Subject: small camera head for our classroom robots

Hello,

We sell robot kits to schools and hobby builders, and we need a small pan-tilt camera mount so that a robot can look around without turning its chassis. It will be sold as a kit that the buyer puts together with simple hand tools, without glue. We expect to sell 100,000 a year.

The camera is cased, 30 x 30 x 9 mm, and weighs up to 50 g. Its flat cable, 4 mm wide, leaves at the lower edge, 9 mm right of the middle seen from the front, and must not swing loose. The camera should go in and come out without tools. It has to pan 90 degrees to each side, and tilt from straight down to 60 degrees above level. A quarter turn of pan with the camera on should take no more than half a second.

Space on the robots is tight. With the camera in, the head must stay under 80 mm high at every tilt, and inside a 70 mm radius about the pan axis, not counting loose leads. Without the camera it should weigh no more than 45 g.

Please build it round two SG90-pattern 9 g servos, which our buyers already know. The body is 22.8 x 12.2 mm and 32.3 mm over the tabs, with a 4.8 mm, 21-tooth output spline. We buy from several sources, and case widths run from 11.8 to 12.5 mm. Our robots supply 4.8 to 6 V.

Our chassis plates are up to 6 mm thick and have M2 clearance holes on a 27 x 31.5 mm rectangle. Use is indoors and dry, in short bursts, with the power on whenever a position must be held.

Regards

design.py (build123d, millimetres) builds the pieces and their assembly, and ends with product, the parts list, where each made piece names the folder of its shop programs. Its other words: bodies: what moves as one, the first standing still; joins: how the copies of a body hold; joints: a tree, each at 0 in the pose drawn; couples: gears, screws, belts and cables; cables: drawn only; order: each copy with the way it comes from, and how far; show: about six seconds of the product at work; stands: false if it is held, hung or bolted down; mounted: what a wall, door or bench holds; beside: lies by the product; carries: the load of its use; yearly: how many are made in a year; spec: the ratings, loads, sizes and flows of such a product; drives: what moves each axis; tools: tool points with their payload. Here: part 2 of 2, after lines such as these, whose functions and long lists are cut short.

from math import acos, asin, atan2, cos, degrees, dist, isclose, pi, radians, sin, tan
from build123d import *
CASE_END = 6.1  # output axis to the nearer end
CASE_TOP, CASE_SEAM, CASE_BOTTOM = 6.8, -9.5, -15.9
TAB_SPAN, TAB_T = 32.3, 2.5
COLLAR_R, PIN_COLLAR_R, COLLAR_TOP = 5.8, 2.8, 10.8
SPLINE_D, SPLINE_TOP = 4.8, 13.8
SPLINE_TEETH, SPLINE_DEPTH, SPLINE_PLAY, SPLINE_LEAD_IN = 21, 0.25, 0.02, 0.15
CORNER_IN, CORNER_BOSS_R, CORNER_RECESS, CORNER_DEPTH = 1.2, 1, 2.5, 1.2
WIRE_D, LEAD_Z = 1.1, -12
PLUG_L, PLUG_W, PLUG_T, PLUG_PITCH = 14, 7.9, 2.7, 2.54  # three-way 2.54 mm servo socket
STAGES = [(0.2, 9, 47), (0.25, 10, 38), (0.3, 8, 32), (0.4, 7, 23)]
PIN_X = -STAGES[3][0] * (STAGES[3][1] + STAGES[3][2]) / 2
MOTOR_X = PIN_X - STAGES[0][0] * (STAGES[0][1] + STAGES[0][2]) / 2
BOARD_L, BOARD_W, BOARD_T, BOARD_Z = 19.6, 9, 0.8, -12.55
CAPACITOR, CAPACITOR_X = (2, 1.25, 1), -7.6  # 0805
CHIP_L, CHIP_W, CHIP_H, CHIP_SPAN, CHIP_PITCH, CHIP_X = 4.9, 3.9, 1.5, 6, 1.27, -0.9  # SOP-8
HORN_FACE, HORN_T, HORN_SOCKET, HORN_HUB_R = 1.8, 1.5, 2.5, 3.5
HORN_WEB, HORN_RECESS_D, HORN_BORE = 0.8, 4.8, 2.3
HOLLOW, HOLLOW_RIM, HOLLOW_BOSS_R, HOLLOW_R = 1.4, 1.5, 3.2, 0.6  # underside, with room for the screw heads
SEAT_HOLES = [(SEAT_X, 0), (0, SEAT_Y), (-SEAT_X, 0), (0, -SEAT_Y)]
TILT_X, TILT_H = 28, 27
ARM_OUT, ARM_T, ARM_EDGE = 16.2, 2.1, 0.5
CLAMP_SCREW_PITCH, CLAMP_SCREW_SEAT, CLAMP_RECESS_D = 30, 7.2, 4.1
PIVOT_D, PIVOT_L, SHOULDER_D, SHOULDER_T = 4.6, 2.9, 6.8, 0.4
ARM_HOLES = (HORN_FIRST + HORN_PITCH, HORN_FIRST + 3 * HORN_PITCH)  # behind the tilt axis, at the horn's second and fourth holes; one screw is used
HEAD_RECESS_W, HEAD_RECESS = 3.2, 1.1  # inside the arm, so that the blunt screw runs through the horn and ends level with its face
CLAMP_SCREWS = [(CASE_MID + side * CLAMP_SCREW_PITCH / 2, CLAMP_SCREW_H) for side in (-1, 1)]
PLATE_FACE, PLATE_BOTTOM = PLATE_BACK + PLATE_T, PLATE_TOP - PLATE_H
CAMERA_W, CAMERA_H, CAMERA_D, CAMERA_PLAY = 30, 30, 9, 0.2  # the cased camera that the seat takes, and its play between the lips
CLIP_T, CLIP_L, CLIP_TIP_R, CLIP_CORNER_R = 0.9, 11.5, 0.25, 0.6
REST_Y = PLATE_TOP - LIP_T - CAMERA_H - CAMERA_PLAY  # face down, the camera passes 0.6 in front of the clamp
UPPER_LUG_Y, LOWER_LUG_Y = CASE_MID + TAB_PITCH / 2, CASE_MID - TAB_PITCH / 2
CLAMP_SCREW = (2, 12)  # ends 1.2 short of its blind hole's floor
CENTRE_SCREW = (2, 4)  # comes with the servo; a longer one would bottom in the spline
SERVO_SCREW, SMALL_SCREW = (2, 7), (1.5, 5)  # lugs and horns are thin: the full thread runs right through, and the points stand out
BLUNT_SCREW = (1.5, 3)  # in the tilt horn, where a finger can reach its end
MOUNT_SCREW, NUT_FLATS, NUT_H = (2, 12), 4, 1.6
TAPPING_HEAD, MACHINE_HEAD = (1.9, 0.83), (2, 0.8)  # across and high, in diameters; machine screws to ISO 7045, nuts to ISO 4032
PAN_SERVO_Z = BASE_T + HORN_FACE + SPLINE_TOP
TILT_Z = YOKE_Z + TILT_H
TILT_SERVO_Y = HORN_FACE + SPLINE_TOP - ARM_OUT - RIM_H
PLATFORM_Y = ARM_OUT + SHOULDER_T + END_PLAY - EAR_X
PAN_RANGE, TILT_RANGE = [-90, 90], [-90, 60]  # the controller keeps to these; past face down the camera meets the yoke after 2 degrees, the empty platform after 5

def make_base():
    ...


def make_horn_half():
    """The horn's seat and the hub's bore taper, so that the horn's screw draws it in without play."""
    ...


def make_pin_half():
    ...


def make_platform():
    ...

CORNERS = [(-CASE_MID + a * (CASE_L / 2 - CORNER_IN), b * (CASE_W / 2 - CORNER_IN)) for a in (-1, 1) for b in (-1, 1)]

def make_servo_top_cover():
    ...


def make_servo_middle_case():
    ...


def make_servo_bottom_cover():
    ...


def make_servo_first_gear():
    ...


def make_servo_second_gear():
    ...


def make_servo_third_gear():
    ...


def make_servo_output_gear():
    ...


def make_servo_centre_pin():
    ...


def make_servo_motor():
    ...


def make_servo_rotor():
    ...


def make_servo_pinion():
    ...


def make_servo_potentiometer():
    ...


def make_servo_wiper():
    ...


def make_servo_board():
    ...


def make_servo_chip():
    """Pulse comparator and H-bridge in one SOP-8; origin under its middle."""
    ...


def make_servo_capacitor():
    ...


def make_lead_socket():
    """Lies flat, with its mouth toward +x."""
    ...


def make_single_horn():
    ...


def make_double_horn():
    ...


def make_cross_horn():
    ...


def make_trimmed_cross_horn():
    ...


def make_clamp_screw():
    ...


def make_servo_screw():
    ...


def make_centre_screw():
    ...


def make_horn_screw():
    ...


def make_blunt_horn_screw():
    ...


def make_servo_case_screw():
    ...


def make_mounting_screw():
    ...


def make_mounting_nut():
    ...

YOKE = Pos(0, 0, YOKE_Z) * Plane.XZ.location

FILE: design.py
PLATFORM = Pos(TILT_X, PLATFORM_Y, TILT_Z) * Plane.YZ.location
PAN_SERVO = Plane((0, 0, PAN_SERVO_Z), x_dir=(-1, 0, 0), z_dir=(0, 0, -1)).location
TILT_SERVO = Plane((TILT_X, TILT_SERVO_Y, TILT_Z), x_dir=(0, 0, -1), z_dir=(0, -1, 0)).location
SERVOS = [PAN_SERVO, TILT_SERVO]
FLIP = Rot(180, 0, 0)
TILT_HORN_ANGLE = -90
OUTPUT_ANGLES = [0, TILT_HORN_ANGLE + 4 * 360 / SPLINE_TEETH]  # the tilt horn sits four teeth on, so that the travel lies between the stops
SHAFT_X = [MOTOR_X, PIN_X, 0, PIN_X, 0]  # motor, three compound gears, output


def shaft_places(shaft):
    """That shaft in both servos, turned so that its teeth mesh."""
    places = []
    for servo, angle in zip(SERVOS, OUTPUT_ANGLES):
        for stage in range(len(STAGES) - 1, shaft - 1, -1):
            _, pinion, wheel = STAGES[stage]
            way = 180 if SHAFT_X[stage] < SHAFT_X[stage + 1] else 0
            angle = way + 180 + 180 / pinion - (angle - way) * wheel / pinion
        places.append(servo * Pos(SHAFT_X[shaft], 0) * Rot(0, 0, angle % 360))
    return places


# The rest of the kit lies to the right of the mount: four spare horns, and screws and nuts for the base.
SPARE_HORNS = [Pos(x, y, HORN_FACE) * Rot(0, 0, 90) * FLIP for x, y in ((59, 32), (73, 32), (56, -4), (66, -10))]
SPARE_PITCH = 5.5
SPARE_SCREWS = [Pos(38, -26 - k * SPARE_PITCH) for k in range(4)]
SCREW_LEAN = degrees(atan2(MOUNT_SCREW[0] * (1 - MACHINE_HEAD[0]) / 2, MOUNT_SCREW[1]))  # it rests on its head's rim and its tip
SCREW_LIES_AT = MOUNT_SCREW[0] * MACHINE_HEAD[0] / 2

# Leads, 245 long. A row is (body, point, direction, the way in which the three wires lie side by side).
# Each starts on its servo's board, hangs in a free arch, and lies on the floor up to its socket.
# Nothing holds a lead outside its servo: at the ends of the pan it draws 30 out of its loop. The rows fix it to bodies
ON_EDGE, ACROSS, UP = 1.5 * WIRE_D, (0, 1, 0), (0, 0, 1)
PAD_X = 2.8  # where the wires are soldered to the board
PAN_SOCKET, TILT_SOCKET = (-24, 43), (-2, 53)
PAN_LEAD_Z, TILT_LEAD_Y = PAN_SERVO_Z - LEAD_Z, TILT_SERVO_Y - LEAD_Z
PAN_LEAD = [
    ("yoke", (-PAD_X, 0, PAN_LEAD_Z), (-1, 0, 0), ACROSS),
    ("yoke", (-CASE_END - 2, 0, PAN_LEAD_Z), (-1, 0, 0), ACROSS),
    ("yoke", (-16, 0, 32), (-1, 0, 0.3), ACROSS),
    ("base", (-63, 12, 12), (0, 0.8, -1), (0.8, 0.5, 0.4)),
    ("base", (-38, 31, ON_EDGE), (1, 0, 0), UP),
    ("base", (28, 31, ON_EDGE), (1, 0, 0), UP),
    ("base", (34, 37, ON_EDGE), (0, 1, 0), UP),
    ("base", (28, PAN_SOCKET[1], ON_EDGE), (-1, 0, 0), UP),
    ("base", (*PAN_SOCKET, PLUG_T / 2), (-1, 0, 0), ACROSS),
]
TILT_LEAD = [
    ("platform", (TILT_X, TILT_LEAD_Y, TILT_Z - PAD_X), (0, 0, -1), (1, 0, 0)),
    ("platform", (TILT_X, TILT_LEAD_Y, TILT_Z - CASE_END - 1), (0, 0, -1), (1, 0, 0)),
    ("platform", (TILT_X - 5, TILT_LEAD_Y, TILT_Z - 12), (-1, 0, 0), (0, 0.5, -1)),
    ("yoke", (2, TILT_LEAD_Y, 33), (-1, 0, 0.4), (0, 1, -0.3)),
    ("yoke", (-14, TILT_LEAD_Y, 39), (-1, 0, 0.2), ACROSS),
    ("base", (-46, 17, 13), (0.1, 0.4, -1), (0.5, 0.8, 0.4)),
    ("base", (-30, 26, ON_EDGE), (1, 0, 0), UP),
    ("base", (25, 26, ON_EDGE), (1, 0, 0), UP),
    ("base", (39, 39, ON_EDGE), (0, 1, 0), UP),
    ("base", (25, TILT_SOCKET[1], ON_EDGE), (-1, 0, 0), UP),
    ("base", (*TILT_SOCKET, PLUG_T / 2), (-1, 0, 0), ACROSS),
]


def wires(lead):
    """Brown (ground), red (supply) and orange (signal), side by side."""
    return [
        {"d": WIRE_D, "finish": f"{colour} plastic", "through": [[body, list(Vector(at) + Vector(side).normalized() * k * WIRE_D), list(way)] for body, at, way, side in lead]}
        for k, colour in ((1, "#5a3222"), (0, "#d22a1e"), (-1, "#f08a1c"))
    ]


if __name__ == "__main__":
    top_cover, middle_case, bottom_cover = make_servo_top_cover(), make_servo_middle_case(), make_servo_bottom_cover()
    motor, rotor, pinion, centre_pin = make_servo_motor(), make_servo_rotor(), make_servo_pinion(), make_servo_centre_pin()
    first_gear, second_gear, third_gear = make_servo_first_gear(), make_servo_second_gear(), make_servo_third_gear()
    output_gear, potentiometer, wiper = make_servo_output_gear(), make_servo_potentiometer(), make_servo_wiper()
    board, chip, capacitor, case_screw = make_servo_board(), make_servo_chip(), make_servo_capacitor(), make_servo_case_screw()
    single_horn, double_horn, socket = make_single_horn(), make_double_horn(), make_lead_socket()
    horn_screw, centre_screw, clamp_screw, servo_screw = make_horn_screw(), make_centre_screw(), make_clamp_screw(), make_servo_screw()
    mounting_screw, mounting_nut = make_mounting_screw(), make_mounting_nut()
    under_board = Pos(0, 0, BOARD_Z - BOARD_T) * FLIP
    assembly = Compound(children=[
        Location() * make_base(),  # Base-1
        YOKE * make_horn_half(),  # Horn half-1
        YOKE * make_pin_half(),  # Pin half-1
        PLATFORM * make_platform(),  # Platform-1
        *[servo * top_cover for servo in SERVOS],  # Servo top cover
        *[servo * middle_case for servo in SERVOS],  # Servo middle case
        *[servo * bottom_cover for servo in SERVOS],  # Servo bottom cover
        *[servo * Pos(x, y, CASE_BOTTOM + CORNER_DEPTH) * FLIP * case_screw for servo in SERVOS for x, y in CORNERS],  # Servo case screw
        *[servo * Pos(MOTOR_X, 0) * motor for servo in SERVOS],  # Servo motor
        *[place * rotor for place in shaft_places(0)],  # Servo rotor
        *[place * pinion for place in shaft_places(0)],  # Servo pinion
        *[place * first_gear for place in shaft_places(1)],  # Servo first gear
        *[place * second_gear for place in shaft_places(2)],  # Servo second gear
        *[place * third_gear for place in shaft_places(3)],  # Servo third gear
        *[place * output_gear for place in shaft_places(4)],  # Servo output gear
        *[place * wiper for place in shaft_places(4)],  # Servo wiper
        *[servo * Pos(PIN_X, 0) * centre_pin for servo in SERVOS],  # Servo centre pin
        *[servo * potentiometer for servo in SERVOS],  # Servo potentiometer
        *[servo * board for servo in SERVOS],  # Servo board
        *[servo * under_board * Pos(CHIP_X, 0) * chip for servo in SERVOS],  # Servo chip
        *[servo * under_board * Pos(CAPACITOR_X, side * CAPACITOR[1]) * capacitor for servo in SERVOS for side in (-1, 1)],  # Servo capacitor
        *[Pos(at) * Rot(0, 0, 180) * socket for at in (PAN_SOCKET, TILT_SOCKET)],  # Lead socket
        PAN_SERVO * Pos(0, 0, SPLINE_TOP) * make_trimmed_cross_horn(),  # Trimmed cross horn-1
        TILT_SERVO * Pos(0, 0, SPLINE_TOP) * Rot(0, 0, TILT_HORN_ANGLE) * single_horn,  # Single horn-1
        *[Pos(x, y, HOLLOW) * FLIP * horn_screw for x, y in SEAT_HOLES],  # Horn screw
        YOKE * Pos(TILT_X - ARM_HOLES[1], TILT_H, ARM_OUT - ARM_T + HEAD_RECESS) * FLIP * make_blunt_horn_screw(),  # Blunt horn screw-1
        *[servo * Pos(0, 0, SPLINE_TOP + HORN_WEB) * centre_screw for servo in SERVOS],  # Centre screw
        *[YOKE * Pos(x, y, -CLAMP_SCREW_SEAT) * FLIP * clamp_screw for x, y in CLAMP_SCREWS],  # Clamp screw
        *[TILT_SERVO * Pos(-y, 0, TAB_T) * servo_screw for y in (UPPER_LUG_Y, LOWER_LUG_Y)],  # Servo screw
        SPARE_HORNS[0] * make_cross_horn(),  # Cross horn-1
        *[place * double_horn for place in SPARE_HORNS[1:3]],  # Double horn
        SPARE_HORNS[3] * single_horn,  # Single horn-2
        *[place * Pos(0, 0, SCREW_LIES_AT) * Rot(0, -SCREW_LEAN - 90, 0) * mounting_screw for place in SPARE_SCREWS],  # Mounting screw
        *[place * Pos(MOUNT_SCREW[1] + SPARE_PITCH, 0) * mounting_nut for place in SPARE_SCREWS],  # Mounting nut
    ])


def of_servo(material, finish, grams):
    return {"bought": "hobby servo SG90 micro 9 g, 4.8 to 6 V, nylon gears 261:1, 0.12 N m", "material": material, "finish": finish, "grams": grams}


def bought_horn(name, grams):
    return {"bought": f"servo horn, {name}, 21-tooth spline (comes with the servo)", "material": "PA6", "finish": "white plastic", "grams": grams}


def tapping(size):
    return {"bought": "TAPPING {}x{}".format(*size), "finish": "nickel"}


def moulding(folder):
    return {"folder": folder, "material": "PA6", "finish": "black plastic"}


# The servo is bought whole, 9 g without its lead. Its case is clear, so its works are drawn; brushes, windings, tracks and grease are left out
CASE_FINISH = "#0036e8 clear"
SERVO_PARTS = {
    "Servo top cover": of_servo("PC", CASE_FINISH, 1.1),
    "Servo middle case": of_servo("PC", CASE_FINISH, 0.9),
    "Servo bottom cover": of_servo("PC", CASE_FINISH, 0.6),
    "Servo case screw": of_servo("steel", "nickel", 0.12),
    "Servo motor": of_servo("steel", "zinc steel", 2.95),
    "Servo rotor": of_servo("steel and copper", "copper", 1.1),
    "Servo pinion": of_servo("PA6", "white plastic", 0.01),
    "Servo first gear": of_servo("PA6", "white plastic", 0.09),
    "Servo second gear": of_servo("PA6", "white plastic", 0.1),
    "Servo third gear": of_servo("PA6", "white plastic", 0.17),
    "Servo output gear": of_servo("PA6", "white plastic", 0.33),
    "Servo wiper": of_servo("brass", "brass", 0.2),
    "Servo centre pin": of_servo("steel", "steel", 0.1),
    "Servo potentiometer": of_servo("PBT", "#d9823b plastic", 0.45),
    "Servo board": of_servo("FR4", "#1c6b45 plastic", 0.3),
    "Servo chip": of_servo("epoxy", "black plastic", 0.08),
    "Servo capacitor": of_servo("ceramic", "#b08d62 plastic", 0.01),
}
ON_OUTPUT = ["Servo output gear", "Servo wiper"]
TRAIN = {"third gear": ["Servo third gear"], "second gear": ["Servo second gear"], "first gear": ["Servo first gear"], "rotor": ["Servo pinion", "Servo rotor"]}
PER_SERVO = {"Servo case screw": len(CORNERS), "Servo capacitor": 2}
IN_CASE = [name for name in SERVO_PARTS if name not in ON_OUTPUT + sum(TRAIN.values(), [])]
AXES = {"pan": (1, "yoke", [0, 0, 1]), "tilt": (2, "platform", [0, -1, 0])}  # its servo, the body of that servo's case, its direction


def copies(names, servo):
    return [f"{name}-{(servo - 1) * PER_SERVO.get(name, 1) + k + 1}" for name in names for k in range(PER_SERVO.get(name, 1))]


def numbered(name, *numbers):
    return [f"{name}-{n}" for n in numbers]


def gear_joints(axis):
    servo, case, direction = AXES[axis]
    return [
        {"name": f"{axis} {shaft}", "type": "hinge", "on": case, "moves": f"{axis} {shaft}", "at": list((SERVOS[servo - 1] * Pos(x, 0)).position), "axis": direction}
        for shaft, x in zip(TRAIN, SHAFT_X[-2::-1])
    ]


def gear_couples(axis):
    """From the output back to the motor. The output stands still and the case turns round it, so the first ratio is positive."""
    joints = [axis, *(f"{axis} {shaft}" for shaft in TRAIN)]
    gears = copies([ON_OUTPUT[0], *(names[0] for names in TRAIN.values())], AXES[axis][0])
    return [
        {"follows": joints[k + 1], "drive": joints[k], "ratio": (-1 if k else 1) * wheel / pinion, "between": [gears[k + 1], gears[k]]}
        for k, (_, pinion, wheel) in enumerate(STAGES[::-1])
    ]


SPARES = ["Cross horn-1", *numbered("Double horn", 1, 2), "Single horn-2", *numbered("Mounting screw", 1, 2, 3, 4), *numbered("Mounting nut", 1, 2, 3, 4)]

product = {
    "name": "Mini pan-tilt camera mount with two SG90 servos",
    "yearly": 100000,
    "pieces": {
        "Base": moulding("base"),
        "Horn half": moulding("horn_half"),
        "Pin half": moulding("pin_half"),
        "Platform": moulding("platform"),
        **SERVO_PARTS,
        "Lead socket": {"bought": "servo lead socket, three-way, 2.54 mm, 3 A", "material": "PA6", "finish": "black plastic", "grams": 0.3},
        "Trimmed cross horn": bought_horn("cross, long arms trimmed", 0.3),
        "Single horn": bought_horn("single arm", 0.2),
        "Cross horn": bought_horn("cross", 0.4),
        "Double horn": bought_horn("double arm", 0.35),
        "Mounting screw": {"bought": "ISO7045 M{}x{}".format(*MOUNT_SCREW), "finish": "nickel"},
        "Mounting nut": {"bought": f"ISO4032 M{MOUNT_SCREW[0]}", "finish": "nickel"},
        "Horn screw": tapping(SMALL_SCREW),
        "Blunt horn screw": tapping(BLUNT_SCREW),
        "Centre screw": tapping(CENTRE_SCREW),
        "Clamp screw": tapping(CLAMP_SCREW),
        "Servo screw": tapping(SERVO_SCREW),
    },
    # The spares and the sockets lie loose on the floor; they count with the base
    "bodies": {
        "base": ["Base-1", "Trimmed cross horn-1", "Centre screw-1", *numbered("Horn screw", 1, 2, 3, 4), *copies(ON_OUTPUT, 1)],
        "yoke": ["Horn half-1", "Pin half-1", *numbered("Clamp screw", 1, 2), *copies(IN_CASE, 1), "Single horn-1", "Blunt horn screw-1", "Centre screw-2", *copies(ON_OUTPUT, 2)],
        "platform": ["Platform-1", *numbered("Servo screw", 1, 2), *copies(IN_CASE, 2)],
        **{f"{axis} {shaft}": copies(names, AXES[axis][0]) for axis in AXES for shaft, names in TRAIN.items()},
    },
    # The two clamp screws draw the halves shut on the pan servo, across the open seam.
    "joins": [[half, "Servo top cover-1", "clamp"] for half in ("Horn half-1", "Pin half-1")],
    "joints": [
        {"name": "pan", "type": "hinge", "on": "base", "moves": "yoke", "at": [0, 0, PAN_SERVO_Z - COLLAR_TOP], "axis": AXES["pan"][2], "range": PAN_RANGE},
        {"name": "tilt", "type": "hinge", "on": "yoke", "moves": "platform", "at": [TILT_X, 0, TILT_Z], "axis": AXES["tilt"][2], "range": TILT_RANGE},
        *gear_joints("pan"),
        *gear_joints("tilt"),
    ],
    "couples": gear_couples("pan") + gear_couples("tilt"),
    # Stall torque 0.12 N m and 0.12 s for 60 degrees at 4.8 V; a third of that torque in steady use. No brake.
    "drives": [{"joint": axis, "by": copies(["Servo motor", "Servo rotor"], servo), "rated": 0.04, "peak": 0.12, "speed": 500, "brake": False} for axis, (servo, _, _) in AXES.items()],
    "tools": [{"on": "Platform-1", "at": [TILT_X + PLATE_FACE + CLIP_L / 2, PLATFORM_Y, TILT_Z + REST_Y + CAMERA_H / 2], "payload_kg": 0.05}],
    # One rail: 4.8 to 6 V from the user's servo supply, 2 A for both servos stalled, on red (plus) and brown (ground) of each lead.
    # The kit has no fuse, switch or controller: that supply limits the current.
    # Orange brings each servo its pulse from the user's controller. In each servo the lead ends on the board, whose chip
    # drives the motor by its two tags and reads the potentiometer by its three legs. The mount is stopped by cutting the rail.
    "cables": wires(PAN_LEAD) + wires(TILT_LEAD),
    # Both servos are driven to their places in the travel before their splines go into the horns; their gearing keeps them there.
    # The yoke is screwed shut round both servos first. The platform then comes from the front, clear of the tilt servo's lead,
    # and slides sideways: its ear goes onto the pin and its lugs onto the tabs, whose edges pass just clear of the low ribs.
    "order": [
        {"put": ["Base-1"]},
        {"put": ["Trimmed cross horn-1"], "from": [0, 0, 1], "travel": 12},
        {"put": numbered("Horn screw", 1, 2, 3, 4), "from": [0, 0, -1], "travel": 10},
        {"group": "head", "steps": [
            {"put": ["Horn half-1"]},
            {"put": ["Single horn-1"], "from": [0, -1, 0], "travel": 10},
            {"put": ["Blunt horn screw-1"], "from": [0, 1, 0], "travel": 20},
            {"put": copies(SERVO_PARTS, 2), "from": [0, 1, 0], "travel": 20},
            {"put": ["Centre screw-2"], "from": [0, -1, 0], "travel": 10},
            {"put": copies(SERVO_PARTS, 1), "from": [0, 1, 0], "travel": 30},
            {"put": ["Pin half-1"], "from": [0, 1, 0], "travel": 25},
            {"put": numbered("Clamp screw", 1, 2), "from": [0, 1, 0], "travel": 25},
            {"put": ["Platform-1"], "path": [[0, PIVOT_L - SHOULDER_T, 0], [25, 0, 0]]},
            {"put": numbered("Servo screw", 1, 2), "from": [0, -1, 0], "travel": 25},
        ]},
        {"put": ["@head"], "from": [0, 0, 1], "travel": 15},
        {"put": ["Centre screw-1"], "from": [0, 0, -1], "travel": 12},
        {"put": numbered("Lead socket", 1, 2), "from": [0, 0, 1], "travel": 10},
        {"put": SPARES, "from": [0, 0, 1], "travel": 8},  # they are only packed with it
    ],
    "show": [
        {"move": {"pan": -60, "tilt": 25}, "seconds": 1.2},
        {"move": {"pan": 60, "tilt": 55}, "seconds": 1.6},
        {"move": {"pan": 20, "tilt": -85}, "seconds": 1.6},
        {"move": {"pan": -45, "tilt": -30}, "seconds": 1},
        {"move": {"pan": 0, "tilt": 0}, "seconds": 1},
    ],
    "carries": [{"on": ["Platform-1"], "newtons": 0.5}],
    "stands": False,
    # The four M2 screws and nuts hold the base on the user's plate; the driver reaches the two under the yoke with the pan turned
    # half way to either side. That plate is left out, so they lie beside the mount
    "mounted": ["Base-1"],
    "beside": SPARES,
    "spec": {"grams": 37, "volts": 4.8},
}
